We lease complete die-casting cells to foundries, and the ladling arms come back worn, bent and badly greased. We want our own arm to carry aluminium from the holding furnace to the shot sleeve of cold-chamber machines.

1. 200 a year, at a middle price: foundries compare us with plain machines, but a breakdown costs us more than the arm's last tenth.
2. Shots of 0.5 to 3.5 kg of aluminium at about 700 °C, set from the cabinet. Cups are changed on site; a new one must sit at the old one's angle.
3. At least 1,600 mm sideways between dip and pour, and at least 500 mm down into the furnace. Over the first 1,400 mm from the sleeve, the cup's path may rise and fall 200 mm at most.
4. Furnace to sleeve within 6 s; one shot every 25 s, three shifts a day.
5. It finds the falling metal surface itself. One failed sensor must not drown the arm.
6. If power fails, arm and cup hold still. One person can then lift the cup out of the bath by hand, with no more than 100 N.
7. It stands on our pedestal: four M12 screws from below, on 104 x 170 mm.
8. Our cabinet feeds two motors with brakes: 220 V three-phase, 1.5 kW in all. Its cables end in a size 16B power plug with sockets and a size 24B signal plug with pins.
9. Fixed body within 700 wide, 600 deep and 1,050 mm high; moving parts within 400 mm in front of it. At most 350 kg, with lifting points.
10. Drives, sensors and oil points can be serviced on the pedestal.
11. The maker is a general machinery builder with welding, machining, grinding, sheet-metal and paint shops, and has foundries, forges, moulders, platers and gear makers as suppliers.

**Design reasoning**

**One motor for a path with a corner in it**

The cabinet feeds two motors, and one of them must tilt the cup. So a single motor has to carry the metal 1,600 mm nearly level and then lower it 500 mm. A gantry needs a motor for each direction and a third for the tilt. A single 800 mm arm swung through half a turn covers the distance, but lifts the metal 800 mm where I'm allowed 200. A linkage can bend the path by itself.

I settle on a crank A-B of 228, a drive link C-B-D of 710 driven 159 from its end, a rocker of 258, a main arm of 710 and a forearm of 1,185. Rocker and main arm share the shoulder O. With the crank at 143°, the cup shaft is 974 left of the body's lower left corner and 299 below it. At 8° it is 815 right and 860 below. That gives 1,789 mm sideways. Over the first 1,400 mm from the sleeve the height varies by 138 mm. The last 450 mm down stray less than 80 mm sideways, so the cup goes through a modest furnace opening.

The price is tight passing. The joint at C clears the crank's clamp block by about 6 mm, so those cast faces must be held to size.

**Crank drive**

Lifting 3.5 kg at the furnace end costs little: the cup rises up to 0.94 m per radian of crank, so 3.5 x 9.81 x 0.94 = 32 N m. The links' own weight is most of the load. I estimate 438 N m in all, still to be tested. A 0.75 kW motor at 1,400 rpm gives 5.1 N m. Through a 5:1 planetary reducer and a 50:1 worm that is 1,280 N m before losses, and I count on 620. The crank turns at 1,400/250 = 5.6 rpm, or 34° a second.

I choose a worm because it turns the corner from an upright motor to a level shaft, and its 5.7° lead angle helps the brake to hold. A throated bronze wheel bears along a line, which slows its wear; the gear maker must still rate it for three shifts. Worm and wheel are bought as a matched set.

At the 1,100 N m peak the worm's thrust is 1,100/0.125 = 8.8 kN, so it runs in taper rollers. The crank sits on a 50 mm shaft of 42CrMo4. Taking the 44.5 mm left under the keyseat as a round bar, the peak shear is 64 MPa. In a stall the drive link can push with an estimated 8 kN, 97 mm in front of the crank's seat, which adds about 90 MPa of bending; together 143 MPa, against a yield point of about 650 for this steel when tempered. Fatigue at the seat's square step must still be worked out. The key alone would press at 300 MPa (44 kN on 42 x 3.5 mm), so the crank is also clamped by a cap with four M12 screws. At 40 kN each and a friction of 0.12 they grip with 2 x 160 x 0.12 x 25 = 960 N m. Two adjustable M16 bolts in blocks on the front plate stop it at both ends.

**Tilting the cup without a motor over the melt**

A motor at the nose would hang just above the bath and load the far end of the forearm. I keep it in the body and drive the cup by two roller chains, one along each arm. All four sprockets have 13 teeth, so the cup keeps its attitude while the arm moves.

The metal and about 5 kg of cup, 131 mm off the shaft, ask 8.5 x 9.81 x 0.131 = 11 N m. A 0.2 kW motor through 200:1 is rated at 130. The chain is sized for a stall: 230 N m on a 33.2 mm radius is 6.9 kN, and this chain may pull 7.3. That margin is too thin, and stays open until the trip described below, which holds the pull to 3.9 kN, is proved. The nose is weaker: if the bowl itself catches, 230 N m at 131 mm is 1.8 kN well in front of the bearings, and with the chain's pull the front one sees about 10 kN, more than the 7.8 kN that a 6205 bears at rest. So the cup's inverter is set to trip at the drive's rating, about 130 N m: the front bearing then sees 10 x 130/230 = 5.7 kN, and a full cup in motion asks only about 35 N m. The trip is still to be tested.

The drive has to pass through the shoulder, so the pivot is a hollow C45 turning. The tilt shaft runs inside; rocker and main arm each turn outside on two sealed 6010 bearings.

**Links**

At 200 a year patterns pay, so crank, rocker, drive link and main arm are ductile iron castings. They are drafted 1.2° both ways from the parting, with stock only on machined faces. The drive link is 92 x 32 and hollowed from the back. With those 8 kN straight across it at B, it sees about 26 MPa where the hollow starts. The main arm is a ribbed tray, open toward its chain. A steel counterweight of 18 kg on its tail gives back up to about 40 N m at the shoulder.

The forearm is different. A casting with 8 mm walls would weigh 19 kg a metre; a 100 x 80 x 3 tube weighs 8 and has the chain's tunnel built in. Turned housings are welded to its ends with stock on them. The three axes are then bored in one set-up, because welding would pull them out of parallel.

**Cup and dose**

The cup is grey iron with 5 mm walls, 194 mm across, cast round a core. A notch at the back spills the excess, so the tip-back angle sets the dose: 27° for 3.5 kg and 64° for 0.5 kg, both to be confirmed in metal. Held level it has room for over 5 kg, so a full shot doesn't slop. A tongue on its lug fits a groove in the holder with 0.15 mm of play. Two M8 screws change a cup, and the angle stays.

**Finding the surface**

Three stainless rods stand on the forearm in a PTFE block, which only insulates; the screws bear on steel. Two have thick tips that reach 96 to 100 mm below the cup shaft, depending on the bath's level, or about 40 below the nose flange. The arm creeps in at a fifth of its speed, up to 110 mm/s, and should stop within 17 mm. The third rod is a back-up and wets when the metal is 16 to 21 mm below the flange; the higher the bath, the shorter the stop. If it has to act, about 4 mm is left. That is the margin I like least, and it needs a test with a hot bath; if it fails, the creep must be slower. All three rods share one cable and relay, so the control must also detect a break there, which isn't settled yet.

The nose has high-temperature bearings behind a ring of graphite packing. PTFE near a furnace is a risk too; the block sits over 300 mm above the metal, and its temperature must be measured.

**Body, wiring and power failure**

A 20 mm steel front plate locates both grey-iron gear cases. The larger case has the feet for the pedestal. Forearm and full cup, at the pour end, pull about 290 N m about the feet: 2.8 kN on a pair of M12. The covers are mostly 1.2 mm sheet, laser-cut and bent, with a spaced shield toward the furnace.

Both motors are fixed, so the only wiring on the links is the probe leads, in metal conduit. Motors and sensors have keyed plugs, and their cables run to a terminal box on the fixed cover. The hood carries no wires and lifts off alone. A rear door opens on switches, encoders and oil points.

For a power failure, a hand crank on the roof pushes down into the arm motor's shaft while the other hand holds the brake lever. At about half efficiency the effort is 438/250/0.5/0.07 = 50 N. The cup drive has no such crank, so metal left in the cup sets there; the buyer must be asked whether that will do.

**Order of assembly**

The lifting blocks are welded into the plate before it is machined. Pivot, bearing housing and gear cases go on the plate first, then shafts and wheels from behind and worms from above. Crank and rocker follow. The forearm is built with its chain, hung in the main arm, and both slide onto the pivot. Then come drive link, upper chain, cup and probes, and the covers last.

**Check against the brief**

- Volume: patterns, laser-cut sheet and bar turning suit 200 a year. Price: not costed.
- Shot 0.5 to 3.5 kg: by geometry, to be tested. Cup angle: met, by the tongue, to 0.15/41 = 0.2° either way.
- Sideways 1,600: met, 1,789. Down 500: met, 561 from the lowest point of the level run. Path within 200: met, 138.
- Carry within 6 s: 4.0 s at full speed, 5.2 with the last 20° at a third of it, which leaves 0.8 s for ramps; to be tested. A cycle comes to about 18 s (5 across, 4 to pour, 7 back with the creep, 2 to fill) against 25. Three-shift life: to be tested.
- Surface finding and back-up: to be tested, with the 4 mm margin above; detecting a break in the shared cable or relay is still open.
- Holding: both motors have spring brakes, 8 and 4 N m; to be tested with a full cup. Hand effort: 50 N against 100 at the crank, to be tested; the brake lever's pull must still be worked out.
- Pedestal: met, four M12 on 104 x 170. Plugs: met, by a 16B socket with pins and a 24B with sockets. Power: 0.95 kW at the shafts, about 1.3 kW drawn; met at rating, though starts peak higher; whether the cabinet allows that is still to be asked.
- Body: met, 632 wide, 543 deep over the eyebolts without the cabinet's plugs, 946 high; stops and pivot stand in the links' space. Moving parts: met, 355 in front.
- Mass: 270 kg is my figure, though a tally by groups gives 305. Both are under 350; to be weighed. Two M12 eyebolts, each good for 340 kg straight up, lift it from a spreader bar. On the 20 mm plate alone their 30 mm collars would overhang by 5 mm on either side, and a slanting pull would bend the shanks; that can't rest on the rigger's care. So a steel block 32 mm thick is let into each top corner of the plate and welded. It stands out by 12 mm, on the front only because the hood's corners lie close behind, and the eyebolt sits in its middle, so that each collar bears all round.
- Service on the pedestal: met for motors, under the hood, and for switches and encoders, through the door's 348 x 549 mm. Open: the plug under the arm's worm has 26 mm of room, so a spanner must be tried, and the chains still need an oil point.
- The linkage is open, so the cell must be fenced.

design.py (build123d, millimetres) builds the pieces and their assembly, and ends with product, the parts list, where each made piece names the folder of its shop programs. Its other words: bodies: what moves as one, the first standing still; joins: how the copies of a body hold; joints: a tree, each at 0 in the pose drawn; stops: copies that meet at the end of a range; loops: pins that close a linkage; couples: gears, screws, belts and cables; springs: their two ends; cables: drawn only; order: each copy with the way it comes from, and how far; show: about six seconds of the product at work; stands: false if it is held, hung or bolted down; mounted: what a wall, door or bench holds; yearly: how many are made in a year; spec: the ratings, loads, sizes and flows of such a product; turn: leaves its place by turning; drives: what moves each axis; tools: tool points with their payload; unit: two parts of one bought reducer or screw. Part 1 of 4:

FILE: design.py
"""Five-link ladler for a cold-chamber die-casting machine: a crank carries the cup from furnace to sleeve, two chains tilt it."""

import functools
import math
from types import SimpleNamespace as Sizes

from build123d import *


# Whatever turns is drawn as seen from the front: X to the right or along its link, Y up, Z out of the front plate.
# The covers are drawn from the plate's lower left corner: X to the right, Y back, Z up.

# ---- Screws, holes and fits
PITCH = {3: 0.5, 4: 0.7, 5: 0.8, 6: 1, 8: 1.25, 10: 1.5, 12: 1.75, 16: 2}
TAP_DRILL = {3: 2.5, 4: 3.3, 5: 4.2, 6: 5, 8: 6.8, 10: 8.5, 12: 10.2, 16: 14}
CLEARANCE = {3: 3.4, 4: 4.5, 5: 5.5, 6: 6.6, 8: 9, 10: 11, 12: 13.5}
COUNTERBORE = {5: 10, 6: 11, 8: 14, 10: 17.5, 12: 20}
CLINCH_HOLE = {4: 5.4, 5: 6.4, 6: 8.7}
RIVET_NUT = (7.1, 10, 11.5)  # M5, countersunk: hole, head and length
FINE = 1.5  # pitch of lock nuts, plugs and glands
RELIEF = 3  # width of the groove that ends a fine thread
SLIP = 0.04  # off a spigot or a journal in a bush
BLEND = 5  # where a cast bar runs into its boss
TIGHT = 0.012  # on a journal in a bearing's ring, k5
PRESS = 0.05  # on a bush, r7
SHIM = 0.5  # DIN 988; each is chosen at assembly to set its bearings' play
BITE = 0.03  # of a set screw's cup point
COVER_PLAY = 0.2  # off the wide pilot of a case cover
FLOAT = 0.3  # end play of a shaft that isn't shimmed
EDGE = 0.5
CENTRE = 6  # mouth of a shaft's centre hole
DRAFT = math.tan(math.radians(1.2))

# ---- Linkage: crank A-B, drive link C-B-D, rocker O-C, main arm O-E, forearm E-D-F
A, O = (288, 172), (420, 522)
AB, BC, CD, OC, OE, DE, EF = 228, 159, 710, 258, 710, 324, 1185
CRANK_ANGLE, CRANK_DIP, CRANK_REACH = 94, 8, 143
CUP_ANGLE, CUP_BACK, CUP_POUR = -5, -65, 110

# ---- Bearings: bore, outside, width; seals likewise
B6010, B6204, B6205 = (50, 80, 16), (20, 47, 14), (25, 52, 15)
B30203, B30206, B32010, B32912 = (17, 40, 13.25), (30, 62, 17.25), (50, 80, 20), (60, 85, 17)
SEAL_58, SEAL_48, SEAL_36, SEAL_30, SEAL_25, SEAL_22 = (58, 72, 8), (48, 62, 8), (36, 62, 7), (30, 47, 7), (25, 40, 7), (22, 40, 7)
BUSH = (25, 32, 25)

# ---- Parallel keys, DIN 6885: width, height, length, depth in the shaft
CRANK_KEY, SPROCKET_KEY = (14, 9, 56, 5.5), (8, 7, 36, 4)

# ---- Front plate
WIDTH, HEIGHT, PLATE, DEPTH = 540, 600, 20, 500
EYEBOLT_X, EYEBOLT_TURN = (25, WIDTH - 25), 35
LIFTING_BLOCK = (50, 32, 40)  # let into the plate's top corners, flush behind, so that the eyebolts' collars bear all round
EDGE_SCREW_Y, SIDE_SCREW_Z, HOOD_SCREW_X = 10, (75, 285, 495), (155, WIDTH - 155)
NAMEPLATE, NAMEPLATE_AT, SPARE_PLATE_AT, NAMEPLATE_HOLES, NAMEPLATE_T = (156, 123), (84, 384), (138, 532), (146, 113), 0.8
PAN_SCREW_X, PAN_SCREW_Z, EARTH_AT = (40, 160, 410, 500), 18, (40, 470)

# ---- Stops: block, then crank angle, distance along the crank and side for each
STOP, STOP_SCREW_PITCH, STOP_SEAT, STOP_SEAT_D, STOP_BOLT_Z, STOP_OFF = (102, 35, 75), 60, 50, 26, 56, 69
STOPS = ((CRANK_REACH, 188, 1), (CRANK_DIP, 150, -1))
STOP_BOLT_L = 65  # it sets 5 each way, about 2 degrees of crank


def worm_drive(**sizes):
    """A single-start worm, upright, left of its wheel; what follows from the axial module, teeth and centres is added."""
    g = Sizes(**sizes)
    g.wheel_d, g.lead = g.module * g.teeth, math.pi * g.module
    g.worm_d = 2 * g.centres - g.wheel_d
    g.outside, g.throat_r = g.wheel_d + 3 * g.module, g.worm_d / 2 - g.module
    g.wheel_front, g.wheel_back, g.hub_back = g.plane + g.face / 2, g.plane - g.face / 2, g.back + 20
    g.hub_front = g.wheel_front + g.nose
    g.low_bearing, g.high_bearing = g.bottom + CAP_SPIGOT, g.top - g.top_spigot - g.worm_bearing[2]
    g.grease_seal_at = g.high_bearing - GREASE_ROOM - g.grease_seal[2]
    g.seal_clip_at = g.grease_seal_at - g.seal_clip[2]
    g.chamber_top = g.grease_seal_at - SEAL_LAND
    g.reducer_at = g.top + g.adapter_t
    g.motor_at = g.reducer_at + g.reducer_h
    return g


# ---- The two worm drives
CAP_SPIGOT, CAP_T, CASE_FRONT_WALL, CASE_LIP, COVER_T, COVER_PILOT, COVER_BOSS = 10, 10, 18, 24, 12, 6, (80, 6)
REDUCTION, MOTOR_RPM, GREASE_ROOM, SEAL_LAND = 5, 1400, 6, 7
VENT, VENT_ANGLE = (8, 1, 9), 70  # the grease relief valve's thread, pitch and depth
# seal_clip: the DIN 472 ring under the grease seal, with its groove's diameter, its clear diameter and its thickness
ARM = worm_drive(
    at=A, angle=CRANK_ANGLE, module=5, teeth=50, centres=150, backlash=0.4, plane=-200, face=34, hub=86, nose=59, rim=214, web=14, seat=55, key=(16, 10, 100, 6),
    thread=90, grease_seal=SEAL_36, seal_clip=(65, 52, 2), seal_groove=2.15, worm_bearing=B30206, worm_end=25, worm_key=(8, 7, 28, 4),
    front_r=134, r=160, back=-256, opening=268, wall=8, pilot=100, tower_r=50, chamber_r=36, top=176, top_spigot=10, bottom=-128, tower_screw=8, tower_circle=80,
    screws=[(141, 0), (69, 94), (-69, 94), (-141, 0), (-69, -94), (69, -94)], cover_screw=8, cover_screws=[22.5 + 45 * k for k in range(8)], cover_circle=292,
    cover_hub=136, breather_r=116, drain_r=146, bearing=B32010, seal=SEAL_48, shims=((63, 80), (50, 62)),
    adapter_d=185, adapter_t=16, reducer_circle=165, reducer_d=120, reducer_h=82, square=140,
    flange=(200, 10), spigot=130, motor_circle=165, motor_screw=10, motor_shaft=(19, 40), motor_d=148, motor_h=270)  # IEC 80 B5
TILT = worm_drive(
    at=O, angle=90, module=3, teeth=40, centres=75, backlash=0.25, plane=-100, face=20, hub=46, nose=24, rim=98, web=10, seat=25, key=(8, 7, 56, 4),
    thread=54, grease_seal=SEAL_22, seal_clip=(42.5, 34.5, 1.75), seal_groove=1.85, worm_bearing=B30203, worm_end=14, worm_key=(5, 5, 14, 3),
    front_r=76, r=88, back=-146, opening=140, wall=7, pilot=62, tower_r=36, chamber_r=24, top=92, top_spigot=5, bottom=-102, tower_screw=6, tower_circle=56,
    screws=[(64 * math.cos(math.radians(a)), 64 * math.sin(math.radians(a))) for a in (8, 128, 248)], cover_screw=6, cover_screws=(30, 90, 150, 210, 250, 290, 330), cover_circle=156,
    cover_hub=72, breather_r=59, drain_r=77, bearing=B6205, seal=SEAL_25, shims=((42, 52), (28, 40)),
    adapter_d=136, adapter_t=12, reducer_circle=118, reducer_d=80, reducer_h=50, square=100,
    flange=(140, 9), spigot=95, motor_circle=115, motor_screw=8, motor_shaft=(11, 23), motor_d=121, motor_h=249)  # IEC 63 B5
EAR_R, FOOT_X, FOOT_W, FOOT_SCREW_Z, SIGHT_GLASS_Y = 15, 52, 42, (-55, -225), 6
ADAPTER_RECESS, DRAIN_WAY, TILT_SIGHT_GLASS, MOTOR_NECK = 4, 7, (-40, 41), (84, 40)
SENSOR_PLUG, MOTOR_PLUG = (12, 15, 8, 10, 28), (23, 28, 10, 18, 48)  # thread, nut, length screwed on, height and reach of the cable's arm

# ---- Behind each case cover, measured back from its outer face
CAM_D, CAM_LOBE_D, CAM_T, CAM_BORE, CAM_AT = 48, 62, 12, 25, (22, 36)
CAM_SLOWS, CAM_LIMIT = 20, 2  # degrees before the crank's stops, and past the cup's pour
STUB_END, ENCODER_STUB, COUPLING_AT, COUPLING, COUPLING_SCREW_Z = 44, (10, 57), 46, (20, 25), (5, 20)
BRIDGE, BRIDGE_T, BRIDGE_FOOT, BRIDGE_SCREWS, BRIDGE_TAP = (104, 50, 80), 2, 73, ((65, 16), (-65, -16)), 9.5
ENCODER_PILOT, ENCODER_CIRCLE, ENCODER_L, SWITCH_TIP, SWITCH_L = 20, 30, 39, 33, 50

# ---- Bearing housing and hollow pivot in the front plate
FLANGE_T, FLANGE_SPIGOT = 14, 34
HOUSING_D, HOUSING_NOSE, CRANK_BEARING_Z = 95, 84, -26
PIVOT_D, PIVOT_CIRCLE, PIVOT_SHOULDER, PIVOT_BORE, PIVOT_NOSE, PIVOT_THREAD = 106, 84, 58, 31, 200, 190
NUT_WASHER = (50, 62, 3)  # DIN 988; it keeps the lock nut off the hub's circlip

# ---- Links
CRANK_SHAFT, CRANK_SHAFT_BODY, CRANK_SHAFT_COLLAR, CRANK_SHAFT_END = 50, 60, (68, 8), 120
CRANK_JOURNALS = (B32010[0] + 2 * TIGHT, B32912[0] + 2 * TIGHT)  # m6 in the rear and front cones
BLOCK_W, BLOCK_TOP, BLOCK_CAP, BLOCK_Z, SLIT, CLAMP_SCREW_Y, CLAMP_SCREW_Z = 136, 48, 36.5, (39, 114), 3, 47, (58, 96)
CRANK_W, CRANK_Z, CRANK_PARTING, CRANK_BOSS, CRANK_BOSS_BACK = 70, (46, 90), 66, 80, 22
HUB_D, HUB_THROAT, HUB_SPACER = 104, 72, 20  # throat and spacer
ROCKER_W, ROCKER_Z, ROCKER_PARTING, ROCKER_HUB_Z, ROCKER_BEARING_Z, ROCKER_BOSS, ROCKER_BOSS_BACK = 60, (54, 90), 72, (48, 120), 62, 68, 17
PIN_D, PIN_COLLAR, PIN_FACE, PIN_NUT_Z, PIN_POCKET, PIN_SOCKET = 25, 32, 96, 42, 46, (10, 8)
LINK_W, LINK_Z, LINK_PARTING, LINK_BOSS, LINK_FACE, LINK_NECK, LINK_BACK, LINK_BACK_D = 92, (124, 156), 147, 100, 160, ROCKER_BOSS, 99, 111
LINK_BEARING_Z, LINK_SPACER, LINK_THROAT, LINK_POCKET, LINK_FLOAT = 115, 12, 44, (68, 225, 645), 0.5
SPACER_COLLAR, SPACER_PLAY = 4, 0.6
PIVOT_CAP_T, PIVOT_CAP_DOME, PIVOT_CAP_BLEND, PIVOT_CAP_CIRCLE, PIVOT_CAP_SPIGOT = 5, (68, 21), 3, 84, 3
# Along the link, its back, the turn of the cap's screws, and the bearings' end float each way: pin B alone locates the link
LINK_BOSSES = ((0, LINK_BACK, 0, LINK_FLOAT), (BC, LINK_BACK, 0, 0), (CD, LINK_BACK_D, 60, LINK_FLOAT))
ARM_W, ARM_Z, ARM_PARTING, ARM_WALL, ARM_HUB_Z, ARM_BEARING_Z, ARM_RIBS = 96, (150, 188), 159, 8, (130, 192), 134, 3  # wall, ribs and bearings
TAIL_ANGLE, TAIL_W, TAIL_Z, TAIL_STEP, TAIL_END, TAIL_CORNER, TAIL_SCREWS, TAIL_TAP = 160, 90, (131, 191), 88, 163, 8, (108, 144), 24
WEIGHT, WEIGHT_OFF, WEIGHT_BACK, WEIGHT_CHAMFER, TONGUE_SEAT = (146, 140, 110), 14, 110, 2, 20
GUARD_W, GUARD_Z, GUARD_SHALLOW, GUARD_SCREW_X, GUARD_SCREW_Z, GUARD_TAP = 118, (148, 245), 194, (95, OE - 95), 162, 12
ARM_NAMEPLATE, ARM_NAMEPLATE_RIVETS = (565, 84), 482
ARM_CLIP_X, ARM_CLIP_Y, CLIP_TAB = (170, 540), 22, 17

# ---- Chain, ANSI 50H on 13 teeth: it may pull 7.3 kN, and the stalled drive gives 6.9
CHAIN_PITCH, ROLLER, CHAIN_INSIDE, CHAIN_PLATES, CHAIN_HIGH = 15.875, 10.16, 9.6, 4.8, 15
SPROCKET_TEETH, SPROCKET_D, SPROCKET_HUB, SPROCKET_BORE, SPROCKET_L, TOOTH_W, SPROCKET_SCREW_Z = 13, 74, 48, 25, 36, 8.7, 6
SPROCKET_R = CHAIN_PITCH / 2 / math.sin(math.pi / SPROCKET_TEETH)
UPPER_SPROCKET_Z, LOWER_SPROCKET_Z, SPROCKET_KEY_Z, REAR_BEARING_FACE, SHAFT_BODY = 202, 46, 17, 44, 30

# ---- Forearm, drawn from F toward E
TUBE, TUBE_WALL, TUBE_R, TUBE_Z = (100, 80), 3, 6, 64  # wall
END_D, END_BORE, END_Z, END_CIRCLE, END_TAP = 112, 78, (22, 106), 95, 16.5  # bore
END_RECESS, END_WINDOW, END_WINDOW_R = 90, (86, 30), 7.5  # room for the chain
NOSE_D, NOSE_T, NOSE_BOSS, NOSE_BEARING_Z, FAIRING_R = 116, 8, (72, 120), 88, 250
PIN_BUSH, PIN_BUSH_BORE, PIN_BUSH_COLLAR = 32, 20, (60, 108)
PACKING, PACKING_Z = (25, 33, 4), 112  # a ring of graphite braid round the cup shaft
ACCESS_X, ACCESS_PLATE, ACCESS_SCREWS, ACCESS_WINDOW = 560, (370, 78), (342, 60), (316, 60)
CLAMP_X, CLAMP, PAD_T, CLAMP_SCREWS = 277, (78, 75, 30), 6, (54, 11.5)
CLAMP_SEAT, CLAMP_SLEEVE, CLAMP_SLEEVE_HEAD, BARREL_D, BARREL_Z = 12, 8, (12, 2), 14, (5, 31)
PROBE_D, PROBE_HOLE, PROBE_L, PROBE_Y, PROBE_PITCH, PROBE_THREAD = 8, 8.2, 490, 70, 23, 12
PROBE_POINT = (5.5, 5)  # the dog point before a rod's thread
PROBE_X = (-36, -93, -36)  # the back-up between the tips stands 57 further out, at its working setting
TIP_D, TIP_L, TERMINAL, TERMINAL_SCREWS = 13, 96, (16, 32), 18
TERMINAL_PLAY, FERRULE, LEAD_D, LEAD_SLEEVE = (PROBE_HOLE - PROBE_D) / 2, 2.2, 3, (5, 25)
GLAND_X, GLAND_Y, GLAND_BRACKET, GLAND_BRACKET_T, GLAND_SCREWS = 568, PROBE_Y, (50, 32, 15), 2, (22, 36)
FOREARM_CLIP_X, CONDUIT = 800, 16

# ---- Cup and its holder
CUP_Z, CUP_X, CUP_WALL, CUP_TOP = 258, 131, 5, 50
BOWL = ((97, CUP_TOP), (94, -4), (82, -105), (0, -134))  # radius and height: rim, waist, knuckle, bottom
SPOUT = ((-4, 27, 1), (16, 31, 1), (34, 38, 0), (50, 50, -8), (68, 60, -26), (92, 66, -40))  # along, half width, underside
RIM = ((3, -20), (3, 24), (21, 45), (90, 42), (108, 14), (239, 7))
RIM_NOTCH = (48, 1)
HOLDER_D, HOLDER_Z, HOLDER_FLATS, HOLDER_BOLT_Z, CROSS_HOLE = 48, (122, 178), 44, 152, 9
HOLDER_ARM_END, HOLDER_ARM_Y, HOLDER_ARM_BACK, LUG_START, LUG_SCREW_X, LUG_TAP = 70, (-4, 22), 148, 25, (36, 57), 19.5
TONGUE_W, TONGUE_H, TONGUE_START, TONGUE_PLAY = 14, 4, 29, 0.15

# ---- Covers
SHEET, GAP = 1.2, 0.3
HOOD_Y, HOOD_CHAMFER, LOW_ROOF, HIGH_ROOF, RISER_X, DECK = (20, 333), 68, 798, 933, 255, 661
TAB_SCREW, TAB = (285, 634), (64, 105)
LEVER_Z, LEVER_SLOT, SIGHT_HOLE, LEVER = 656, (632, 728, 32), 34, (10, 82)
BOX_X, BOX_Y, BOX_TOP, BOX_SCREW_Z = (1, 271), 372, 845, 824
LID, LID_Z, LID_T, LID_LAP = (268, 176), 752, 2, 18
GASKET_T, STANDOFF = 4, (7.1, 4)  # the lid stops on clinch standoffs of this diameter and length, with its foam squeezed 30%
RAIL_Z, RAIL_SCREWS, STRIP, GROMMET_Y, GROMMET, DECK_LIP, PROBE_SOCKET = 752, 210, (192, 44, 30), 398, (200, 26), 14, (232, 460)
# Each cable's place in the grommet, and its diameter
WAYS = {"earth": (46, 3.6), "power": (60, 12), "arm motor": (78, 9.5), "tilt motor": (95, 9.5), "signal": (138, 12),
        "arm encoder": (170, 5), "reach": (180, 4), "dip": (160, 4), "tilt encoder": (208, 5), "level": (218, 4), "limit": (198, 4)}
HOOD_GLAND, GLAND_PLATE, GLAND_PLATE_SCREWS = (435, 624), (50, 46, 2), 34
ROOF_VENT, ROOF_VENT_PITCH, ROOF_VENTS = (96, 7), 14, 7
DOOR_X, DOOR_Z, DOOR_LAP, DOOR_SCREW_Z = (113, 505), (35, 628), 22, (90, 331, 572)
CABLE_CLIPS = ((102, 290), (102, 430))
LID_STUD = (110, 800)
SHIELD_X, SHIELD_Y, SHIELD_Z, SHIELD_SCREW_Y = 604, (30, 380), (40, 530), 398
LAP_SCREW_X = WIDTH - 18
PAN_T, PAN_LIP, REAR_SCREW_X = 1.5, 30, (60, 270, 480)
# Upright in the back wall: a size 16B with pins for the power, a size 24B with sockets for the signals; neither plug fits the other's
POWER_SOCKET, SIGNAL_SOCKET = Sizes(at=(50, 500), cut=(35, 86), screws=(32, 103), poles=16, pins=True), Sizes(at=(50, 330), cut=(35, 112), screws=(32, 130), poles=24, pins=False)

# ---- Hand crank, on the arm motor's axis; heights above the plate's lower edge
HAND_SHAFT, HAND_STEM, HAND_TOP, HAND_SHOULDER, HAND_PUSH, HAND_TURN = 16, 12, 852, 786, 10, -70
HAND_ARM, HAND_SPIGOT, HANDLE, HANDLE_FOOT, HANDLE_NECK = (70, 22, 10), 12, (26, 94), 19, 14
GUIDE_D, GUIDE_BOTTOM, GUIDE_FLOOR, GUIDE_FLANGE, GUIDE_CIRCLE = 30, 731, 750, (62, 3), 48
GUIDE_BUSH_WALL, GUIDE_BUSH_L, HAND_HEX, HAND_HEX_PLAY, HAND_GAP = 1, 15, (10, 9), 0.4, 2
SPRING = Sizes(wire=1.2, outer=15.5, coils=7, free=48)


def polar(start, length, angle):
    return start[0] + length * math.cos(math.radians(angle)), start[1] + length * math.sin(math.radians(angle))


def heading(start, end):
    return math.degrees(math.atan2(end[1] - start[1], end[0] - start[0]))


def meeting(p, from_p, q, from_q):
    """The joint of two links that hang on p and q; it lies left of the line from p to q."""
    span = math.dist(p, q)
    return polar(p, from_p, heading(p, q) + math.degrees(math.acos((from_p**2 + span**2 - from_q**2) / (2 * from_p * span))))


def circle(d, count, start=0):
    return [polar((0, 0), d / 2, start + k * 360 / count) for k in range(count)]


def grid(dx, dy, at=(0, 0)):
    return [(at[0] + i * dx / 2, at[1] + j * dy / 2) for i, j in ((-1, -1), (1, -1), (1, 1), (-1, 1))]


B = polar(A, AB, CRANK_ANGLE)
C = meeting(B, BC, O, OC)
D = polar(C, CD, heading(C, B))
E = meeting(O, OE, D, DE)
F = polar(E, EF, heading(E, D))
STOP_PLACES = [(polar(polar(A, along, angle), STOP_OFF, angle + 90 * side), angle + 90 - 90 * side) for angle, along, side in STOPS]
STOP_SCREWS = [polar(at, way * STOP_SCREW_PITCH / 2, angle) for at, angle in STOP_PLACES for way in (-1, 1)]
MOTOR_XY = (A[0] - ARM.centres, -ARM.plane)
CUP_DOME_R = (BOWL[2][0] ** 2 + (BOWL[2][1] - BOWL[3][1]) ** 2) / (2 * (BOWL[2][1] - BOWL[3][1]))
LIFT = round(CUP_DOME_R - polar(polar(F, CUP_X, CUP_ANGLE), BOWL[3][1] + CUP_DOME_R, CUP_ANGLE + 90)[1], 1)  # the plate's lower edge over the cup's bottom

# ======== Features that recur

UP, DOWN, CORNER = (Align.CENTER, Align.CENTER, Align.MIN), (Align.CENTER, Align.CENTER, Align.MAX), (Align.MIN,) * 3
FLIP = Rot(180, 0, 0)
FACING = {"+X": Rot(0, 90, 0), "-X": Rot(0, -90, 0), "+Y": Rot(-90, 0, 0), "-Y": Rot(90, 0, 0), "+Z": Rot(0, 0, 0), "-Z": FLIP}


def facing(way, x=0, y=0, z=0):
    """A place on a face that looks this way: holes go in against it, and screws stand on it."""
    return Pos(x, y, z) * FACING[way]


def on_face(way, z, points):
    return [facing(way, x, y, z) for x, y in points]


def bore(d, depth):
    Cylinder(d / 2, depth, align=DOWN, mode=Mode.SUBTRACT)


def tapped(m, depth):
    bore(m, depth)
    bore(TAP_DRILL[m], depth + 3 * PITCH[m])


def counterbored(m, through, seat=None, seat_d=None):
    bore(CLEARANCE[m], through)
    bore(seat_d or COUNTERBORE[m], seat or m + 0.5)


def rivet_nut_hole(through):
    bore(RIVET_NUT[0], through)
    Cone(RIVET_NUT[0] / 2, RIVET_NUT[1] / 2, (RIVET_NUT[1] - RIVET_NUT[0]) / 2, align=DOWN, mode=Mode.SUBTRACT)


def seat(d, depth, lead_in=1):
    """A bored seat with its lead-in."""
    bore(d, depth)
    Cone(d / 2, d / 2 + lead_in, lead_in, align=DOWN, mode=Mode.SUBTRACT)


def block(x, y, z, mode=Mode.ADD):
    with Locations((min(x), min(y), min(z))):
        Box(*(max(v) - min(v) for v in (x, y, z)), align=CORNER, mode=mode)


def disc(d, z0, z1, mode=Mode.ADD):
    with Locations((0, 0, z0)):
        Cylinder(d / 2, z1 - z0, align=UP, mode=mode)


def outline(plane, points, radii=None):
    """A sketch through these corners; radii rounds those that it names by their number."""
    with BuildSketch(plane) as sketch:
        Polygon(*points, align=None)
        for k, r in (radii or {}).items():
            fillet(sketch.vertices().sort_by_distance((*points[k], 0))[0], r)
    return sketch.sketch


def turned(start, outside, inside=None, edge=EDGE):
    """A turned body about Z from start: outside and inside list each diameter with the height at which it ends. Outer corners are chamfered."""
    def wall(steps):
        lows = [start] + [z for _, z in steps[:-1]]
        return [p for (d, z), low in zip(steps, lows) for p in (Vector(d / 2, low), Vector(d / 2, z))]

    corners, points = wall(outside) + wall(inside or [(0, outside[-1][1])])[::-1], []
    for before, at, after in zip(corners[-1:] + corners, corners, corners[1:] + corners[:1]):
        come, go = at - before, after - at
        if at.X > 0 and come.cross(go).Z > 0 and min(come.length, go.length) > 2 * edge:
            points += [at - come.normalized() * edge, at + go.normalized() * edge]
        else:
            points.append(at)
    revolve(outline(Plane.XZ, [(p.X, p.Y) for p in points]), Axis.Z)


def seal_lead(d, z, way):
    """The 20 degree cone, DIN 3760, that leads a lip onto a track of diameter d which ends at z and looks this way."""
    drop = 0.75 + 0.02 * d
    revolve(outline(Plane.XZ, [(d / 2 - drop, z), (d / 2 + 1, z), (d / 2 + 1, z - way * (drop + 1) / math.tan(math.radians(20)))]), Axis.Z, mode=Mode.SUBTRACT)


def hexagon(flats, z0, z1, mode=Mode.ADD):
    with BuildSketch(Plane.XY.offset(z0)) as shape:
        RegularPolygon(flats / 2, 6, major_radius=False)
    extrude(shape.sketch, z1 - z0, mode=mode)


def socket(flats, top, depth):
    hexagon(flats, top - depth, top, Mode.SUBTRACT)


def groove(d, root, z, width):
    with BuildSketch(Plane.XY.offset(z)) as ring:
        Circle(d / 2 + 1)
        Circle(root / 2, mode=Mode.SUBTRACT)
    extrude(ring.sketch, width, mode=Mode.SUBTRACT)


def centre_hole(z):
    with Locations((0, 0, z)):
        Cone(0, CENTRE / 2, CENTRE / 2 / math.tan(math.radians(30)), align=DOWN, mode=Mode.SUBTRACT)


def thread_relief(d, z):
    groove(d, d - 2.3, z, RELIEF)


def keyseat(key, d, middle):
    """The pocket for a parallel key, on the +X side of a shaft."""
    with BuildSketch(Plane.YZ.offset(d / 2 - key[3])) as slot:
        with Locations((0, middle)):
            SlotOverall(key[2], key[0], rotation=90)
    extrude(slot.sketch, key[1], mode=Mode.SUBTRACT)


def keyway_reach(key, d):
    return d / 2 + key[1] - key[3] + 0.3


def keyway(key, d, z):
    block((0, keyway_reach(key, d)), (-key[0] / 2, key[0] / 2), z, Mode.SUBTRACT)


def cast_boss(x, d, low, parting, high):
    """A round boss at x, drafted both ways from the parting."""
    section = [(0, low), (d / 2 - (parting - low) * DRAFT, low), (d / 2, parting), (d / 2 - (high - parting) * DRAFT, high), (0, high)]
    revolve(outline(Plane.XZ.shift_origin((x, 0, 0)), section), Axis((x, 0, 0), (0, 0, 1)))


def cast_section(plane, width, z, parting, radius):
    """The section of a bar, drafted both ways from the parting."""
    low, high = width / 2 - (parting - z[0]) * DRAFT, width / 2 - (z[1] - parting) * DRAFT
    return outline(plane, [(low, z[0]), (width / 2, parting), (high, z[1]), (-high, z[1]), (-width / 2, parting), (-low, z[0])], dict.fromkeys((0, 2, 3, 5), radius))


def folded(plane, path, t=SHEET):
    """The section of a sheet bent along this middle line, to an inner radius of its thickness."""
    with BuildSketch(plane) as section:
        with BuildLine():
            FilletPolyline(*path, radius=1.5 * t)
        trace(line_width=t)
    return section.sketch


# ======== Front plate and stops

NAMEPLATE_SCREWS = grid(*NAMEPLATE_HOLES, NAMEPLATE_AT)
CASE_SCREWS = [(g.at[0] + x, g.at[1] + y) for g in (ARM, TILT) for x, y in g.screws]
FLANGE_SCREWS = [(O[0] + x, O[1] + y) for x, y in circle(PIVOT_CIRCLE, 4, 45)]
PLATE_BORES = ((A, HOUSING_D), (O, TILT.pilot))
PLATE_SIDE_HOLES = [facing(way, x, z, -EDGE_SCREW_Y) for way, x in (("-X", 0), ("+X", WIDTH)) for z in SIDE_SCREW_Z]
GLAND_PLATE_X = [HOOD_GLAND[0] + way * GLAND_PLATE_SCREWS / 2 for way in (-1, 1)]
PLATE_HOOD_HOLES = [facing("+Y", x, HEIGHT, -EDGE_SCREW_Y) for x in (*HOOD_SCREW_X, *GLAND_PLATE_X)]
EYE_HOLES = [facing("+Y", x, HEIGHT, LIFTING_BLOCK[1] / 2 - PLATE) for x in EYEBOLT_X]
PLATE_PAN_HOLES = [facing("-Z", x, PAN_SCREW_Z, -PLATE) for x in PAN_SCREW_X]
EARTH_HOLE = facing("-Z", *EARTH_AT, -PLATE)
PLATE_BLIND_HOLES = [(on_face("+Z", 0, NAMEPLATE_SCREWS + grid(*NAMEPLATE_HOLES, SPARE_PLATE_AT)), 3, 7), (PLATE_SIDE_HOLES + PLATE_HOOD_HOLES + PLATE_PAN_HOLES + [EARTH_HOLE], 6, 12.5)]


def make_front_plate():
    with BuildPart() as plate:
        block((0, WIDTH), (0, HEIGHT), (-PLATE, 0))
        with Locations(*EYE_HOLES):
            Box(*LIFTING_BLOCK, align=DOWN, mode=Mode.SUBTRACT)
        for at, d in PLATE_BORES:
            with Locations(at):
                seat(d, PLATE)
        with Locations(*CASE_SCREWS):
            counterbored(10, PLATE)
        with Locations(*FLANGE_SCREWS):
            bore(8, PLATE)
        with Locations(*STOP_SCREWS):
            bore(12, PLATE)
        for places, m, depth in PLATE_BLIND_HOLES:
            with Locations(*places):
                tapped(m, depth)
    return plate.part


def make_lifting_block():
    """Welded into the plate's corner; its origin is the mouth of the eyebolt's hole."""
    with BuildPart() as lifting:
        Box(*LIFTING_BLOCK, align=DOWN)
        tapped(12, 24)
    return lifting.part


def make_nameplate():
    with BuildPart() as plate:
        with BuildSketch():
            RectangleRounded(*NAMEPLATE, 4)
            with Locations(*grid(*NAMEPLATE_HOLES)):
                Circle(CLEARANCE[3] / 2, mode=Mode.SUBTRACT)
        extrude(amount=NAMEPLATE_T)
    return plate.part


def make_stop_block():
    with BuildPart() as stop:
        Box(*STOP, align=UP)
        with Locations((-STOP_SCREW_PITCH / 2, 0, STOP[2]), (STOP_SCREW_PITCH / 2, 0, STOP[2])):
            counterbored(12, STOP[2], STOP[2] - STOP_SEAT, STOP_SEAT_D)
        with Locations(facing("+Y", 0, STOP[1] / 2, STOP_BOLT_Z)):
            bore(16, STOP[1])
    return stop.part


# ======== Worm drives


def tower_holes(g, way):
    """The four screws round the upper (+Y) or lower (-Y) end of the worm."""
    return [facing(way, x - g.centres, g.top if way == "+Y" else g.bottom, z + g.plane) for x, z in circle(g.tower_circle, 4, 45)]


def cover_screws(g):
    return [polar((0, 0), g.cover_circle / 2, angle) for angle in g.cover_screws]


def on_cover(g, x, y):
    return facing("-Z", x, y, g.back - COVER_T)


def cover_ports(g):
    """Breather, drain, and on the small case the sight glass: place, thread and pitch."""
    return [(on_cover(g, 0, g.breather_r), 12, FINE), (on_cover(g, 0, -g.drain_r), 10, 1)] + [(on_cover(g, *TILT_SIGHT_GLASS), 20, FINE)] * (g is TILT)


def drain_way(g):
    """Through the case's lip, level with the floor of the oil room."""
    return facing("-Z", 0, -g.drain_r, g.back)


def nipple_hole(g):
    """Into the grease room between the upper bearing and the seal under it."""
    return facing("-Z", -g.centres, g.high_bearing - GREASE_ROOM / 2, g.plane - g.tower_r)


def bracket_holes(g):
    return [facing("-Z", z=g.back - COVER_T) * Pos(*at) for at in BRIDGE_SCREWS]


FOOT_HOLES = [facing("-Y", way * FOOT_X, -A[1], z) for way in (-1, 1) for z in FOOT_SCREW_Z]
SIGHT_GLASS_HOLE = facing("-X", -ARM.centres - ARM.tower_r, SIGHT_GLASS_Y, ARM.plane)


def tower_outside(g, stock):
    """The upright barrel round the worm; as cast, its ends have draft."""
    lean, low, high = g.tower_r * DRAFT * bool(stock), g.bottom - stock, g.top + stock
    with BuildPart() as tower:
        with Locations(facing("+Y", -g.centres, 0, g.plane)):
            disc(2 * g.tower_r, low - lean, high + lean)
        if stock:
            ends = [(low - lean, 0), (low + lean, -2 * g.tower_r), (high - lean, -2 * g.tower_r), (high + lean, 0), (high - lean, 2 * g.tower_r), (low + lean, 2 * g.tower_r)]
            extrude(outline(Plane.YZ, [(y, g.plane + z) for y, z in ends]), 2 * g.centres, both=True, mode=Mode.INTERSECT)
    return tower.part


def gear_case_outside(g, stock=0):
    """The solid casting, parted through the worm's axis."""
    front, back = -PLATE + stock, g.back - stock
    with BuildPart() as case:
        front_r = g.front_r - stock * (g.r - g.front_r) / (-PLATE - g.plane)
        revolve(outline(Plane.XZ, [(0, front), (0, back), (g.r - (g.plane - back) * DRAFT, back), (g.r, g.plane), (front_r, front)]), Axis.Z)
        add(tower_outside(g, stock))
        if g is ARM:
            with Locations(*[(x, y, g.plane) for x, y in g.screws if math.hypot(x, y) > g.front_r - EAR_R]):
                Cone(EAR_R + (-PLATE - g.plane) * DRAFT, EAR_R - stock * DRAFT, front - g.plane, align=UP)
            sole = -A[1] - (stock - 1 + (-PLATE - g.plane) * DRAFT if stock else 0)
            for x in (-FOOT_X, FOOT_X):
                for end in (front, back):
                    lean = abs(end - g.plane) * DRAFT
                    with BuildSketch(Plane.XY.offset(g.plane)):
                        with Locations((x, sole)):
                            Rectangle(FOOT_W, 75, align=(Align.CENTER, Align.MIN))
                    with BuildSketch(Plane.XY.offset(end)):
                        with Locations((x, sole + lean * bool(stock))):
                            Rectangle(FOOT_W - 2 * lean, 75, align=(Align.CENTER, Align.MIN))
                    loft()
    return case.part


def gear_case_room(g):
    """The oil room round wheel and worm."""
    front, lip = -PLATE - CASE_FRONT_WALL, g.back + CASE_LIP
    front_r = g.front_r + CASE_FRONT_WALL * (g.r - g.front_r) / (-PLATE - g.plane) - g.wall
    with BuildPart() as room:
        revolve(outline(Plane.XZ, [(0, front), (0, lip), (g.r - g.wall - 1, lip), (g.r - g.wall, g.plane), (front_r, front)], {2: 4, 4: 6}), Axis.Z)
        with Locations(facing("+Y", -g.centres, 0, g.plane)):
            disc(2 * g.chamber_r, g.low_bearing + g.worm_bearing[2] + 6, g.chamber_top)
            disc(g.worm_bearing[1] + 2 * g.wall, g.chamber_top, g.top, Mode.SUBTRACT)  # leaves a collar all round the grease seal's seat
    return room.part


def gear_case(g):
    with BuildPart() as case:
        add(gear_case_outside(g))
        add(gear_case_room(g), mode=Mode.SUBTRACT)
        with Locations((0, 0, -PLATE)):
            seat(g.pilot, CASE_FRONT_WALL + 1)
        with Locations(facing("-Z", z=g.back)):
            seat(g.opening, CASE_LIP + 1)
        with Locations(facing("+Y", -g.centres, g.top, g.plane)):
            seat(g.worm_bearing[1], g.top - g.chamber_top + 1)
        with Locations(facing("+Y", -g.centres, g.seal_clip_at, g.plane)):
            disc(g.seal_clip[0], 0, g.seal_groove, Mode.SUBTRACT)
        with Locations(facing("-Y", -g.centres, g.bottom, g.plane)):
            seat(g.worm_bearing[1], CAP_SPIGOT + g.worm_bearing[2] + 7)
        with Locations(nipple_hole(g)):
            bore(6, 8)
            bore(TAP_DRILL[6], g.tower_r)
        with Locations(drain_way(g)):
            bore(DRAIN_WAY, CASE_LIP + 4)
        for x, y in g.screws:
            with Locations((x, y, -PLATE)):
                tapped(10, CASE_FRONT_WALL + (0 if y == 0 else 2))
        with Locations(*on_face("-Z", g.back, cover_screws(g))):
            tapped(g.cover_screw, 2 * g.cover_screw)
        with Locations(*tower_holes(g, "+Y"), *tower_holes(g, "-Y")):
            tapped(g.tower_screw, 2 * g.tower_screw)
        if g is ARM:
            with Locations(*FOOT_HOLES):  # for the pedestal: 4 x M12 on 104 x 170
                tapped(12, 18)
            with Locations(SIGHT_GLASS_HOLE):
                bore(20, g.tower_r - g.chamber_r + 4)
    return case.part


def make_arm_gear_case():
    return gear_case(ARM)


def make_tilt_gear_case():
    return gear_case(TILT)


def case_cover_recess(g):
    """The dish that lightens the cover's inner face."""
    inner, outer, floor = g.cover_hub / 2 + 4, g.opening / 2 - 9, g.back - 2
    return outline(Plane.XZ, [(inner + 1, floor), (outer - 1, floor), (outer, g.hub_back + 5), (inner, g.hub_back + 5)], {0: 4, 1: 4})


def case_cover(g):
    face, pocket = g.back - COVER_T, g.hub_back - g.bearing[2] - SHIM
    end = face - COVER_BOSS[1]
    with BuildPart() as cover:
        turned(end, [(COVER_BOSS[0], face), (2 * g.r - 4, g.back), (g.opening - COVER_PLAY, g.back + COVER_PILOT), (g.cover_hub, g.hub_back)],
               [(g.seal[1], end + g.seal[2]), (g.seal[0] + 6, pocket - 3), (g.bearing[1] - 7, pocket), (g.bearing[1], g.hub_back)])
        if g is ARM:
            revolve(case_cover_recess(g), Axis.Z, mode=Mode.SUBTRACT)
        with Locations(*on_face("-Z", face, cover_screws(g))):
            bore(CLEARANCE[g.cover_screw], COVER_T)
        for place, m, _ in cover_ports(g):
            with Locations(place):
                bore(m, COVER_T + COVER_PILOT)
        with Locations(*bracket_holes(g)):
            tapped(5, BRIDGE_TAP)
    return cover.part


def make_arm_case_cover():
    return case_cover(ARM)


def make_tilt_case_cover():
    return case_cover(TILT)


def wheel_recesses(g):
    """The cast dish in each side of a wheel."""
    return [outline(Plane.XZ, [(g.hub / 2 + 5, g.plane + way * g.web / 2), (g.rim / 2 - 1, g.plane + way * g.web / 2), (g.rim / 2, g.plane + way * (g.face / 2 + 4)), (g.hub / 2 + 4, g.plane + way * (g.face / 2 + 4))], {0: 4, 1: 4})
            for way in (1, -1)]


def wheel_blank(g):
    """The rim is hollowed to a throat that wraps the worm."""
    with BuildPart() as blank:
        turned(g.hub_back, [(g.bearing[0] * 1.26, g.hub_back + 2), (g.hub, g.wheel_back), (g.outside, g.wheel_front), (g.hub, g.hub_front)], [(g.seat, g.hub_front)], 0.3)
        for recess in wheel_recesses(g):
            revolve(recess, Axis.Z, mode=Mode.SUBTRACT)
        with Locations((0, 0, g.plane)):
            Torus(g.centres, g.throat_r, mode=Mode.SUBTRACT)
    return blank.part


def wheel_root(g, z):
    """The radius of the teeth's root at z from the wheel's middle."""
    return g.centres - math.sqrt((g.worm_d / 2 + 1.25 * g.module) ** 2 - z**2)


def wheel_flank(g, z, side):
    """Radii and angles of the flank that the worm generates at z from the wheel's middle, for a gap on +X."""
    def thread(u):  # the worm's flank at u from its axis
        return side * (g.lead - worm_gap(g, math.hypot(u, z)) + g.backlash) / 2 + g.lead * math.atan2(z, u) / math.tau

    crest, last, flank = math.sqrt((g.worm_d / 2 + g.module) ** 2 - z**2), g.worm_d / 2 - 1.45 * g.module, []
    for u in (crest + (last - crest) * k / 4 for k in range(5)):
        touch = (g.centres - u, (g.worm_d / 2 - u) * 0.02 / (thread(u + 0.01) - thread(u - 0.01)))  # where its normal passes the pitch point
        flank.append((math.hypot(*touch), heading((0, 0), touch) - math.degrees((touch[1] - thread(u)) / (g.wheel_d / 2))))
    return flank


def wheel_gap(g):
    """One gap between the teeth, lofted through seven sections."""
    with BuildPart() as gap:
        for z in ((g.face / 2 + 0.2) * k / 3 for k in range(-3, 4)):
            root, flanks = wheel_root(g, z), {side: wheel_flank(g, z, side) for side in (-1, 1)}
            feet = {side: polar((0, 0), root, flank[0][1] - side * math.degrees(0.33 * g.module / root)) for side, flank in flanks.items()}
            with BuildSketch(Plane.XY.offset(g.plane + z)):
                with BuildLine():
                    for side, flank in flanks.items():
                        Spline(*[polar((0, 0), *p) for p in flank])
                        RadiusArc(feet[side], polar((0, 0), *flank[0]), side * 0.42 * g.module)
                    Line(*feet.values())
                    Line(*[polar((0, 0), *flank[-1]) for flank in flanks.values()])
                make_face()
        loft()
    return gap.part


def worm_wheel(g):
    """The wheel of a gear maker's stock set, as in worm reducers of size 150 at 50:1 and 75 at 40:1: its throated teeth bear on the worm along a line, which straight-hobbed ones do not."""
    step = 360 / g.teeth
    with BuildPart() as pitch:
        add(wheel_blank(g))
        add(wheel_gap(g), mode=Mode.SUBTRACT)
        revolve(outline(Plane.XZ.rotated((0, 0, -step / 2)), grid(g.outside, 6 * g.face, (g.outside / 2, g.plane))), Axis.Z, step, mode=Mode.INTERSECT)
    skin = [face for face in pitch.faces() if face.geom_type != GeomType.PLANE or abs(face.normal_at().Z) > 0.5]
    with BuildPart() as wheel:
        add(Solid(Shell([place * face for place in PolarLocations(0, g.teeth) for face in skin])))
        keyway(g.key, g.seat, (g.hub_back, g.hub_front))
    return wheel.part


def make_arm_wheel():
    return worm_wheel(ARM)


def make_tilt_wheel():
    return worm_wheel(TILT)


def worm_top(g):
    return g.reducer_at + g.worm_key[2] + 10


def worm_key_z(g):
    return worm_top(g) - 4 - g.worm_key[2] / 2


def worm_blank(g):
    journal, width, neck = g.worm_bearing[0] + TIGHT, g.worm_bearing[2], g.grease_seal[0]
    with BuildPart() as blank:
        turned(g.low_bearing, [(journal, g.low_bearing + width), (neck, -g.thread / 2), (g.worm_d + 2 * g.module, g.thread / 2), (neck, g.high_bearing),
                               (journal, g.high_bearing + width + 2), (g.worm_end, worm_top(g))])
    return blank.part


def worm_gap(g, r):
    """The width of the thread's groove at radius r."""
    return g.lead / 2 + 2 * (r - g.worm_d / 2) * math.tan(math.radians(20))


def worm(g):
    """The worm of the same set, DIN 3975 ZA, its flanks ground after hardening: a right-hand thread, with a crest on +X at its middle."""
    root, over, turns = g.worm_d / 2 - 1.25 * g.module, g.worm_d / 2 + g.module + 0.5, math.ceil(g.thread / 2 / g.lead) + 1
    gap = outline(Plane.XZ, [(root, -worm_gap(g, root) / 2), (over, -worm_gap(g, over) / 2), (over, worm_gap(g, over) / 2), (root, worm_gap(g, root) / 2)])
    one_turn = Solid.sweep(gap.face(), Edge.make_helix(g.lead, g.lead, g.worm_d / 2), is_frenet=True)
    with BuildPart() as shaft:
        add(worm_blank(g))
        for k in range(-turns, turns):
            with Locations((0, 0, (k - 0.5) * g.lead)):
                add(one_turn, mode=Mode.SUBTRACT)
        keyseat(g.worm_key, g.worm_end, worm_key_z(g))
    return shaft.part


def make_arm_worm():
    return worm(ARM)


def make_tilt_worm():
    return worm(TILT)


def worm_cap(g):
    """Closes the tower from below and bears on the outer ring through a shim; its plug drains the lower bearing."""
    outer, spigot = g.worm_bearing[1], CAP_SPIGOT - SHIM
    with BuildPart() as cap:
        turned(-CAP_T, [(2 * g.tower_r - 2, 0), (outer - SLIP, spigot)], [(0, 4), (outer - 7, spigot)])
        with Locations(*circle(g.tower_circle, 4, 45)):
            bore(CLEARANCE[g.tower_screw], CAP_T)
        disc(12, -CAP_T, spigot, Mode.SUBTRACT)
    return cap.part


def make_arm_worm_cap():
    return worm_cap(ARM)


def make_tilt_worm_cap():
    return worm_cap(TILT)


def vent_hole(g):
    """Out of the room over the upper bearing: fresh grease passes through the rollers, and what is too much leaves by the relief valve."""
    return Rot(0, 0, VENT_ANGLE) * facing("+X", g.adapter_d / 2, 0, g.adapter_t / 2)


def adapter(g):
    """Bears on the upper ring and carries the reducer."""
    outer = g.worm_bearing[1]
    with BuildPart() as flange:
        turned(-g.top_spigot, [(outer - SLIP, 0), (g.adapter_d, g.adapter_t)], [(outer - 7, g.adapter_t - ADAPTER_RECESS), (outer, g.adapter_t)])
        with Locations(*on_face("+Z", g.adapter_t, circle(g.tower_circle, 4, 45))):
            counterbored(g.tower_screw, g.adapter_t)
        with Locations(*on_face("+Z", g.adapter_t, circle(g.reducer_circle, 4))):
            bore(8, g.adapter_t)
        with Locations(vent_hole(g)):
            bore(VENT[0], VENT[2])
            bore(VENT[0] - VENT[1], g.adapter_d / 2)
    return flange.part


def make_arm_adapter():
    return adapter(ARM)


def make_tilt_adapter():
    return adapter(TILT)


def make_crank_bearing_housing():
    """Set in the plate from behind with retaining compound, up to the step that takes the thrust; it pilots the gear case."""
    shoulder = CRANK_BEARING_Z + B32912[2]
    with BuildPart() as housing:
        turned(-FLANGE_SPIGOT, [(ARM.pilot - SLIP, -PLATE), (HOUSING_D - SLIP, 0), (HOUSING_NOSE, FLANGE_T)],
               [(B32912[1], shoulder), (B32912[1] - 7, shoulder + 3), (SEAL_58[0] + 6, FLANGE_T - SEAL_58[2]), (SEAL_58[1], FLANGE_T)])
    return housing.part


def wheel_key_z(g):
    return (g.hub_back + g.hub_front) / 2


def sensing_end(g):
    """Where a wheel's shaft begins, and its steps for coupling and cams."""
    face = g.back - COVER_T
    return face - ENCODER_STUB[1], [(ENCODER_STUB[0], face - STUB_END), (CAM_BORE - 0.02, face - COVER_BOSS[1] - 5)]


REAR_CONE_END, FRONT_CONE_END = ARM.hub_back - B32010[2], CRANK_BEARING_Z + B32912[2]


def make_crank_shaft():
    """Stepped down toward both ends: each cone is pressed over its own seat alone, and each seal clears what lies outside its track."""
    start, steps = sensing_end(ARM)
    with BuildPart() as shaft:
        turned(start, steps + [(SEAL_48[0], REAR_CONE_END), (CRANK_JOURNALS[0], ARM.hub_back + 0.5), (ARM.seat, ARM.hub_front), (CRANK_SHAFT_BODY, CRANK_BEARING_Z - CRANK_SHAFT_COLLAR[1]),
                               (CRANK_SHAFT_COLLAR[0], CRANK_BEARING_Z), (CRANK_JOURNALS[1], FRONT_CONE_END), (SEAL_58[0], BLOCK_Z[0]), (CRANK_SHAFT, CRANK_SHAFT_END)])
        seal_lead(SEAL_48[0], steps[-1][1], -1)
        seal_lead(SEAL_58[0], BLOCK_Z[0], 1)  # the crank stops on this step
        groove(CRANK_SHAFT, 47, BLOCK_Z[1], 2.15)  # DIN 471, 50
        keyseat(ARM.key, ARM.seat, wheel_key_z(ARM))
        keyseat(CRANK_KEY, CRANK_SHAFT, sum(BLOCK_Z) / 2)
        centre_hole(CRANK_SHAFT_END)
    return shaft.part


SPROCKET_CLIP_Z = UPPER_SPROCKET_Z + SPROCKET_L + 0.1
SPROCKET_END = [(SHAFT_BODY, PIVOT_NOSE - BUSH[2] - FLOAT), (SPROCKET_BORE - SLIP, UPPER_SPROCKET_Z + SPROCKET_L + 4)]


def sprocket_seat():
    groove(SPROCKET_BORE, 23.9, SPROCKET_CLIP_Z, 1.3)  # DIN 471, 25
    keyseat(SPROCKET_KEY, SPROCKET_BORE, UPPER_SPROCKET_Z + SPROCKET_KEY_Z)


def make_tilt_shaft():
    start, steps = sensing_end(TILT)
    with BuildPart() as shaft:
        turned(start, [steps[0], (TILT.seat, TILT.hub_front)] + SPROCKET_END)
        seal_lead(TILT.seat, steps[0][1], -1)
        seal_lead(*SPROCKET_END[0], 1)
        keyseat(TILT.key, TILT.seat, wheel_key_z(TILT))
        sprocket_seat()
    return shaft.part


def make_hollow_pivot():
    with BuildPart() as pivot:
        turned(-FLANGE_SPIGOT, [(TILT.pilot - SLIP, 0), (PIVOT_D, FLANGE_T), (PIVOT_SHOULDER, ROCKER_BEARING_Z), (B6010[0], PIVOT_NOSE)],
               [(SEAL_30[1], SEAL_30[2] - FLANGE_SPIGOT), (PIVOT_BORE, PIVOT_NOSE - BUSH[2]), (BUSH[1], PIVOT_NOSE)], 1)
        thread_relief(B6010[0], PIVOT_THREAD - RELIEF)
        with Locations(*on_face("+Z", FLANGE_T, circle(PIVOT_CIRCLE, 4, 45))):
            counterbored(8, FLANGE_T)
    return pivot.part


def make_cam():
    """Its lobe on +X covers half a turn, so that its switch tells on which side of the edge the axis stands; the set screw lies opposite."""
    with BuildPart() as cam:
        with BuildSketch() as shape:
            Circle(CAM_LOBE_D / 2)
            Rectangle(CAM_LOBE_D, 2 * CAM_LOBE_D, align=(Align.MIN, Align.CENTER), mode=Mode.INTERSECT)
            Circle(CAM_D / 2)
            fillet([v for v in shape.vertices() if abs(v.Y) > 1], 2.5)
        extrude(amount=CAM_T / 2, both=True)
        with Locations((0, 0, CAM_T / 2)):
            seat(CAM_BORE, CAM_T, EDGE)
        with Locations(facing("-X", -CAM_D / 2)):
            bore(6, CAM_D / 2)
    return cam.part

def make_sensor_bracket():
    """A bridge over the cams: a switch in each leg, the encoder on top."""
    leg, top = (BRIDGE[0] + BRIDGE_T) / 2, BRIDGE[2] + BRIDGE_T / 2
    with BuildPart() as bracket:
        extrude(folded(Plane.XZ, [(-BRIDGE_FOOT, BRIDGE_T / 2), (-leg, BRIDGE_T / 2), (-leg, top), (leg, top), (leg, BRIDGE_T / 2), (BRIDGE_FOOT, BRIDGE_T / 2)], BRIDGE_T), BRIDGE[1] / 2, both=True)
        with Locations(*on_face("+Z", BRIDGE_T, BRIDGE_SCREWS)):
            bore(CLEARANCE[5] + 0.5, BRIDGE_T)
        with Locations((0, 0, BRIDGE[2] + BRIDGE_T)):
            bore(ENCODER_PILOT + 0.4, BRIDGE_T)
            with Locations(*circle(ENCODER_CIRCLE, 3, 90)):
                bore(CLEARANCE[3], BRIDGE_T)
        with Locations(facing("+X", leg + BRIDGE_T / 2, 0, CAM_AT[0]), facing("-X", -leg - BRIDGE_T / 2, 0, CAM_AT[1])):
            bore(12.5, BRIDGE_T)
    return bracket.part


# ======== Links


def blend(part, radius=BLEND):
    """Rounds the seam where the last feature met the rest."""
    fillet(part.edges(Select.NEW), radius)


def pin_seat(x, back):
    """The bore for a link pin, with the pocket for its rear nut."""
    with Locations((x, 0, PIN_FACE)):
        seat(PIN_D, PIN_FACE - back)
    with Locations(facing("-Z", x, 0, back)):
        bore(PIN_POCKET, PIN_NUT_Z - back)


def hub_seat(x, faces, first):
    """Two 6010 and their spacers between a shoulder and a circlip."""
    with Locations((x, 0, faces[1])):
        seat(B6010[1], faces[1] - first)
        bore(HUB_THROAT, faces[1] - faces[0])
    with Locations((x, 0, 0)):
        disc(HUB_GROOVE[0], hub_clip_z(first), hub_clip_z(first) + HUB_GROOVE[1], Mode.SUBTRACT)


HUB_GROOVE = (83.5, 2.65)  # DIN 472, 80


def hub_clip_z(first):
    return first + 2 * B6010[2] + HUB_SPACER + 0.1


CLAMP_SCREWS_AT = [(way * CLAMP_SCREW_Y, z) for way in (-1, 1) for z in CLAMP_SCREW_Z]


def crank_casting(stock=0):
    with BuildPart() as crank:
        extrude(cast_section(Plane.YZ.offset(BLOCK_TOP - 10), CRANK_W, CRANK_Z, CRANK_PARTING, 6), AB - BLOCK_TOP + 10)
        cast_boss(AB, CRANK_BOSS, CRANK_BOSS_BACK - stock, CRANK_PARTING, PIN_FACE + stock)
        blend(crank)
        for z in (BLOCK_Z[0] - stock, CRANK_PARTING, BLOCK_Z[1] + stock):
            lean = abs(z - CRANK_PARTING) * DRAFT
            split = SLIT / 2 - (stock + 1 - lean if stock else 0)
            with BuildSketch(Plane.XY.offset(z)):
                with Locations((split, 0)):
                    Rectangle(BLOCK_TOP - lean - split, BLOCK_W + 1 - 2 * lean, align=(Align.MIN, Align.CENTER))
        loft(ruled=True)
        blend(crank)
    return crank.part


def make_crank():
    with BuildPart() as crank:
        add(crank_casting())
        with Locations((0, 0, BLOCK_Z[1])):
            bore(CRANK_SHAFT, BLOCK_Z[1] - BLOCK_Z[0])
        keyway(CRANK_KEY, CRANK_SHAFT, BLOCK_Z)
        with Locations(*[facing("-X", SLIT / 2, y, z) for y, z in CLAMP_SCREWS_AT]):
            tapped(12, 23)
        pin_seat(AB, CRANK_BOSS_BACK)
    return crank.part


def make_crank_cap():
    with BuildPart() as cap:
        block((-BLOCK_CAP, -SLIT / 2), (-BLOCK_W / 2, BLOCK_W / 2), BLOCK_Z)
        disc(CRANK_SHAFT, *BLOCK_Z, Mode.SUBTRACT)
        with Locations(*[facing("-X", -BLOCK_CAP, y, z) for y, z in CLAMP_SCREWS_AT]):
            counterbored(12, BLOCK_CAP)
    return cap.part


def rocker_casting(stock=0):
    with BuildPart() as rocker:
        extrude(cast_section(Plane.YZ, ROCKER_W, ROCKER_Z, ROCKER_PARTING, 6), OC)
        cast_boss(0, HUB_D, ROCKER_HUB_Z[0] - stock, ROCKER_PARTING, ROCKER_HUB_Z[1] + stock)
        blend(rocker)
        cast_boss(OC, ROCKER_BOSS, ROCKER_BOSS_BACK - stock, ROCKER_PARTING, PIN_FACE + stock)
        blend(rocker)
    return rocker.part


def make_rocker():
    with BuildPart() as rocker:
        add(rocker_casting())
        hub_seat(0, ROCKER_HUB_Z, ROCKER_BEARING_Z)
        pin_seat(OC, ROCKER_BOSS_BACK)
    return rocker.part


CAPS = [Pos(x, 0, LINK_FACE + play) * Rot(0, 0, turn) for x, _, turn, play in LINK_BOSSES]
CAP_SCREWS = [cap * Pos(*at) for cap in CAPS for at in circle(PIVOT_CAP_CIRCLE, 3)]


def link_casting(stock=0):
    with BuildPart() as link:
        extrude(cast_section(Plane.YZ, LINK_W, LINK_Z, LINK_PARTING, 5), CD)
        for x, back, _, play in LINK_BOSSES:
            r, neck, face = LINK_BOSS / 2, LINK_NECK / 2, LINK_FACE + play + stock
            section = [(0, back - stock), (neck - stock * DRAFT, back - stock), (neck + (LINK_BEARING_Z - back) * DRAFT, LINK_BEARING_Z), (r - 0.5, LINK_Z[0] + 6), (r, LINK_PARTING), (r - (face - LINK_PARTING) * DRAFT, face), (0, face)]
            revolve(outline(Plane.XZ.shift_origin((x, 0, 0)), section, {2: 5, 3: 10}), Axis((x, 0, 0), (0, 0, 1)))
            blend(link, BLEND - 1)
        with BuildSketch(Plane.XY.offset(LINK_Z[0])):  # the back is hollowed
            with Locations(((LINK_POCKET[1] + LINK_POCKET[2]) / 2, 0)):
                RectangleRounded(LINK_POCKET[2] - LINK_POCKET[1], LINK_POCKET[0], 20)
        extrude(amount=LINK_PARTING - 1 - LINK_Z[0], taper=4, mode=Mode.SUBTRACT)
        fillet(link.edges().filter_by_position(Axis.Z, LINK_PARTING - 1.1, LINK_PARTING - 0.9).filter_by(lambda e: e.bounding_box().size.Z < 0.01), 5)
    return link.part


def make_drive_link():
    with BuildPart() as link:
        add(link_casting())
        for x, back, _, play in LINK_BOSSES:
            with Locations((x, 0, LINK_FACE + play)):
                seat(B6205[1], LINK_FACE - LINK_BEARING_Z + 2 * play)
                bore(LINK_THROAT, LINK_FACE + play - back)
        with Locations(*CAP_SCREWS):
            tapped(5, 10)
    return link.part


def make_pivot_cap():
    dome, high = PIVOT_CAP_DOME
    with BuildPart() as cap:
        turned(-PIVOT_CAP_SPIGOT, [(B6205[1] - SLIP, 0), (LINK_BOSS - 1, PIVOT_CAP_T)])
        disc(dome, PIVOT_CAP_T, high)
        fillet(cap.edges().sort_by_distance((dome / 2, 0, PIVOT_CAP_T)).filter_by(GeomType.CIRCLE)[0], PIVOT_CAP_BLEND)
        fillet(cap.edges().sort_by(Axis.Z)[-1], 6)
        with Locations(facing("-Z", z=-PIVOT_CAP_SPIGOT)):
            seat(LINK_THROAT + 1, PIVOT_CAP_SPIGOT + high - 6, EDGE)
        with Locations(*on_face("+Z", PIVOT_CAP_T, circle(PIVOT_CAP_CIRCLE, 3))):
            bore(CLEARANCE[5], PIVOT_CAP_T)
    return cap.part


PIN_JOURNAL_END = LINK_BEARING_Z + 2 * B6205[2] + LINK_SPACER
PIN_FRONT = [(PIN_COLLAR, LINK_BEARING_Z), (B6205[0], PIN_JOURNAL_END - RELIEF), (20, PIN_JOURNAL_END + 12)]


def pin_front():
    """The thread's relief, and a socket for the key that holds the pin while its nuts are tightened."""
    thread_relief(20, PIN_JOURNAL_END - RELIEF)
    socket(PIN_SOCKET[0], PIN_FRONT[-1][1], PIN_SOCKET[1])
    with Locations((0, 0, PIN_FRONT[-1][1])):
        bore(PIN_SOCKET[0] - 0.1, PIN_SOCKET[1] + 2)


def make_link_pin():
    with BuildPart() as pin:
        turned(PIN_NUT_Z - 12, [(20, PIN_NUT_Z + RELIEF), (PIN_D - 0.02, PIN_FACE)] + PIN_FRONT, edge=1)
        thread_relief(20, PIN_NUT_Z)
        pin_front()
    return pin.part


def make_forearm_pin():
    with BuildPart() as pin:
        turned(END_Z[0] - 10, [(16, END_Z[0] + RELIEF), (PIN_BUSH_BORE - 0.02, PIN_BUSH_COLLAR[1])] + PIN_FRONT, edge=1)
        thread_relief(16, END_Z[0])
        pin_front()
    return pin.part


def spacer(inner, outer, length, edge=EDGE):
    with BuildPart() as ring:
        turned(0, [(outer, length)], [(inner, length)], edge)
    return ring.part


def centred_spacer(inner, outer, length, around):
    """Its collar lies in the outer spacer's bore, which keeps it in line for the pin."""
    with BuildPart() as ring:
        turned(0, [(outer, (length - SPACER_COLLAR) / 2), (around - SPACER_PLAY, (length + SPACER_COLLAR) / 2), (outer, length)], [(inner, length)])
    return ring.part


def make_link_inner_spacer():
    return centred_spacer(B6205[0] + 0.2, PIN_COLLAR - 0.5, LINK_SPACER, LINK_THROAT + 1)


def make_link_outer_spacer():
    return spacer(LINK_THROAT + 1, B6205[1] - 0.2, LINK_SPACER)
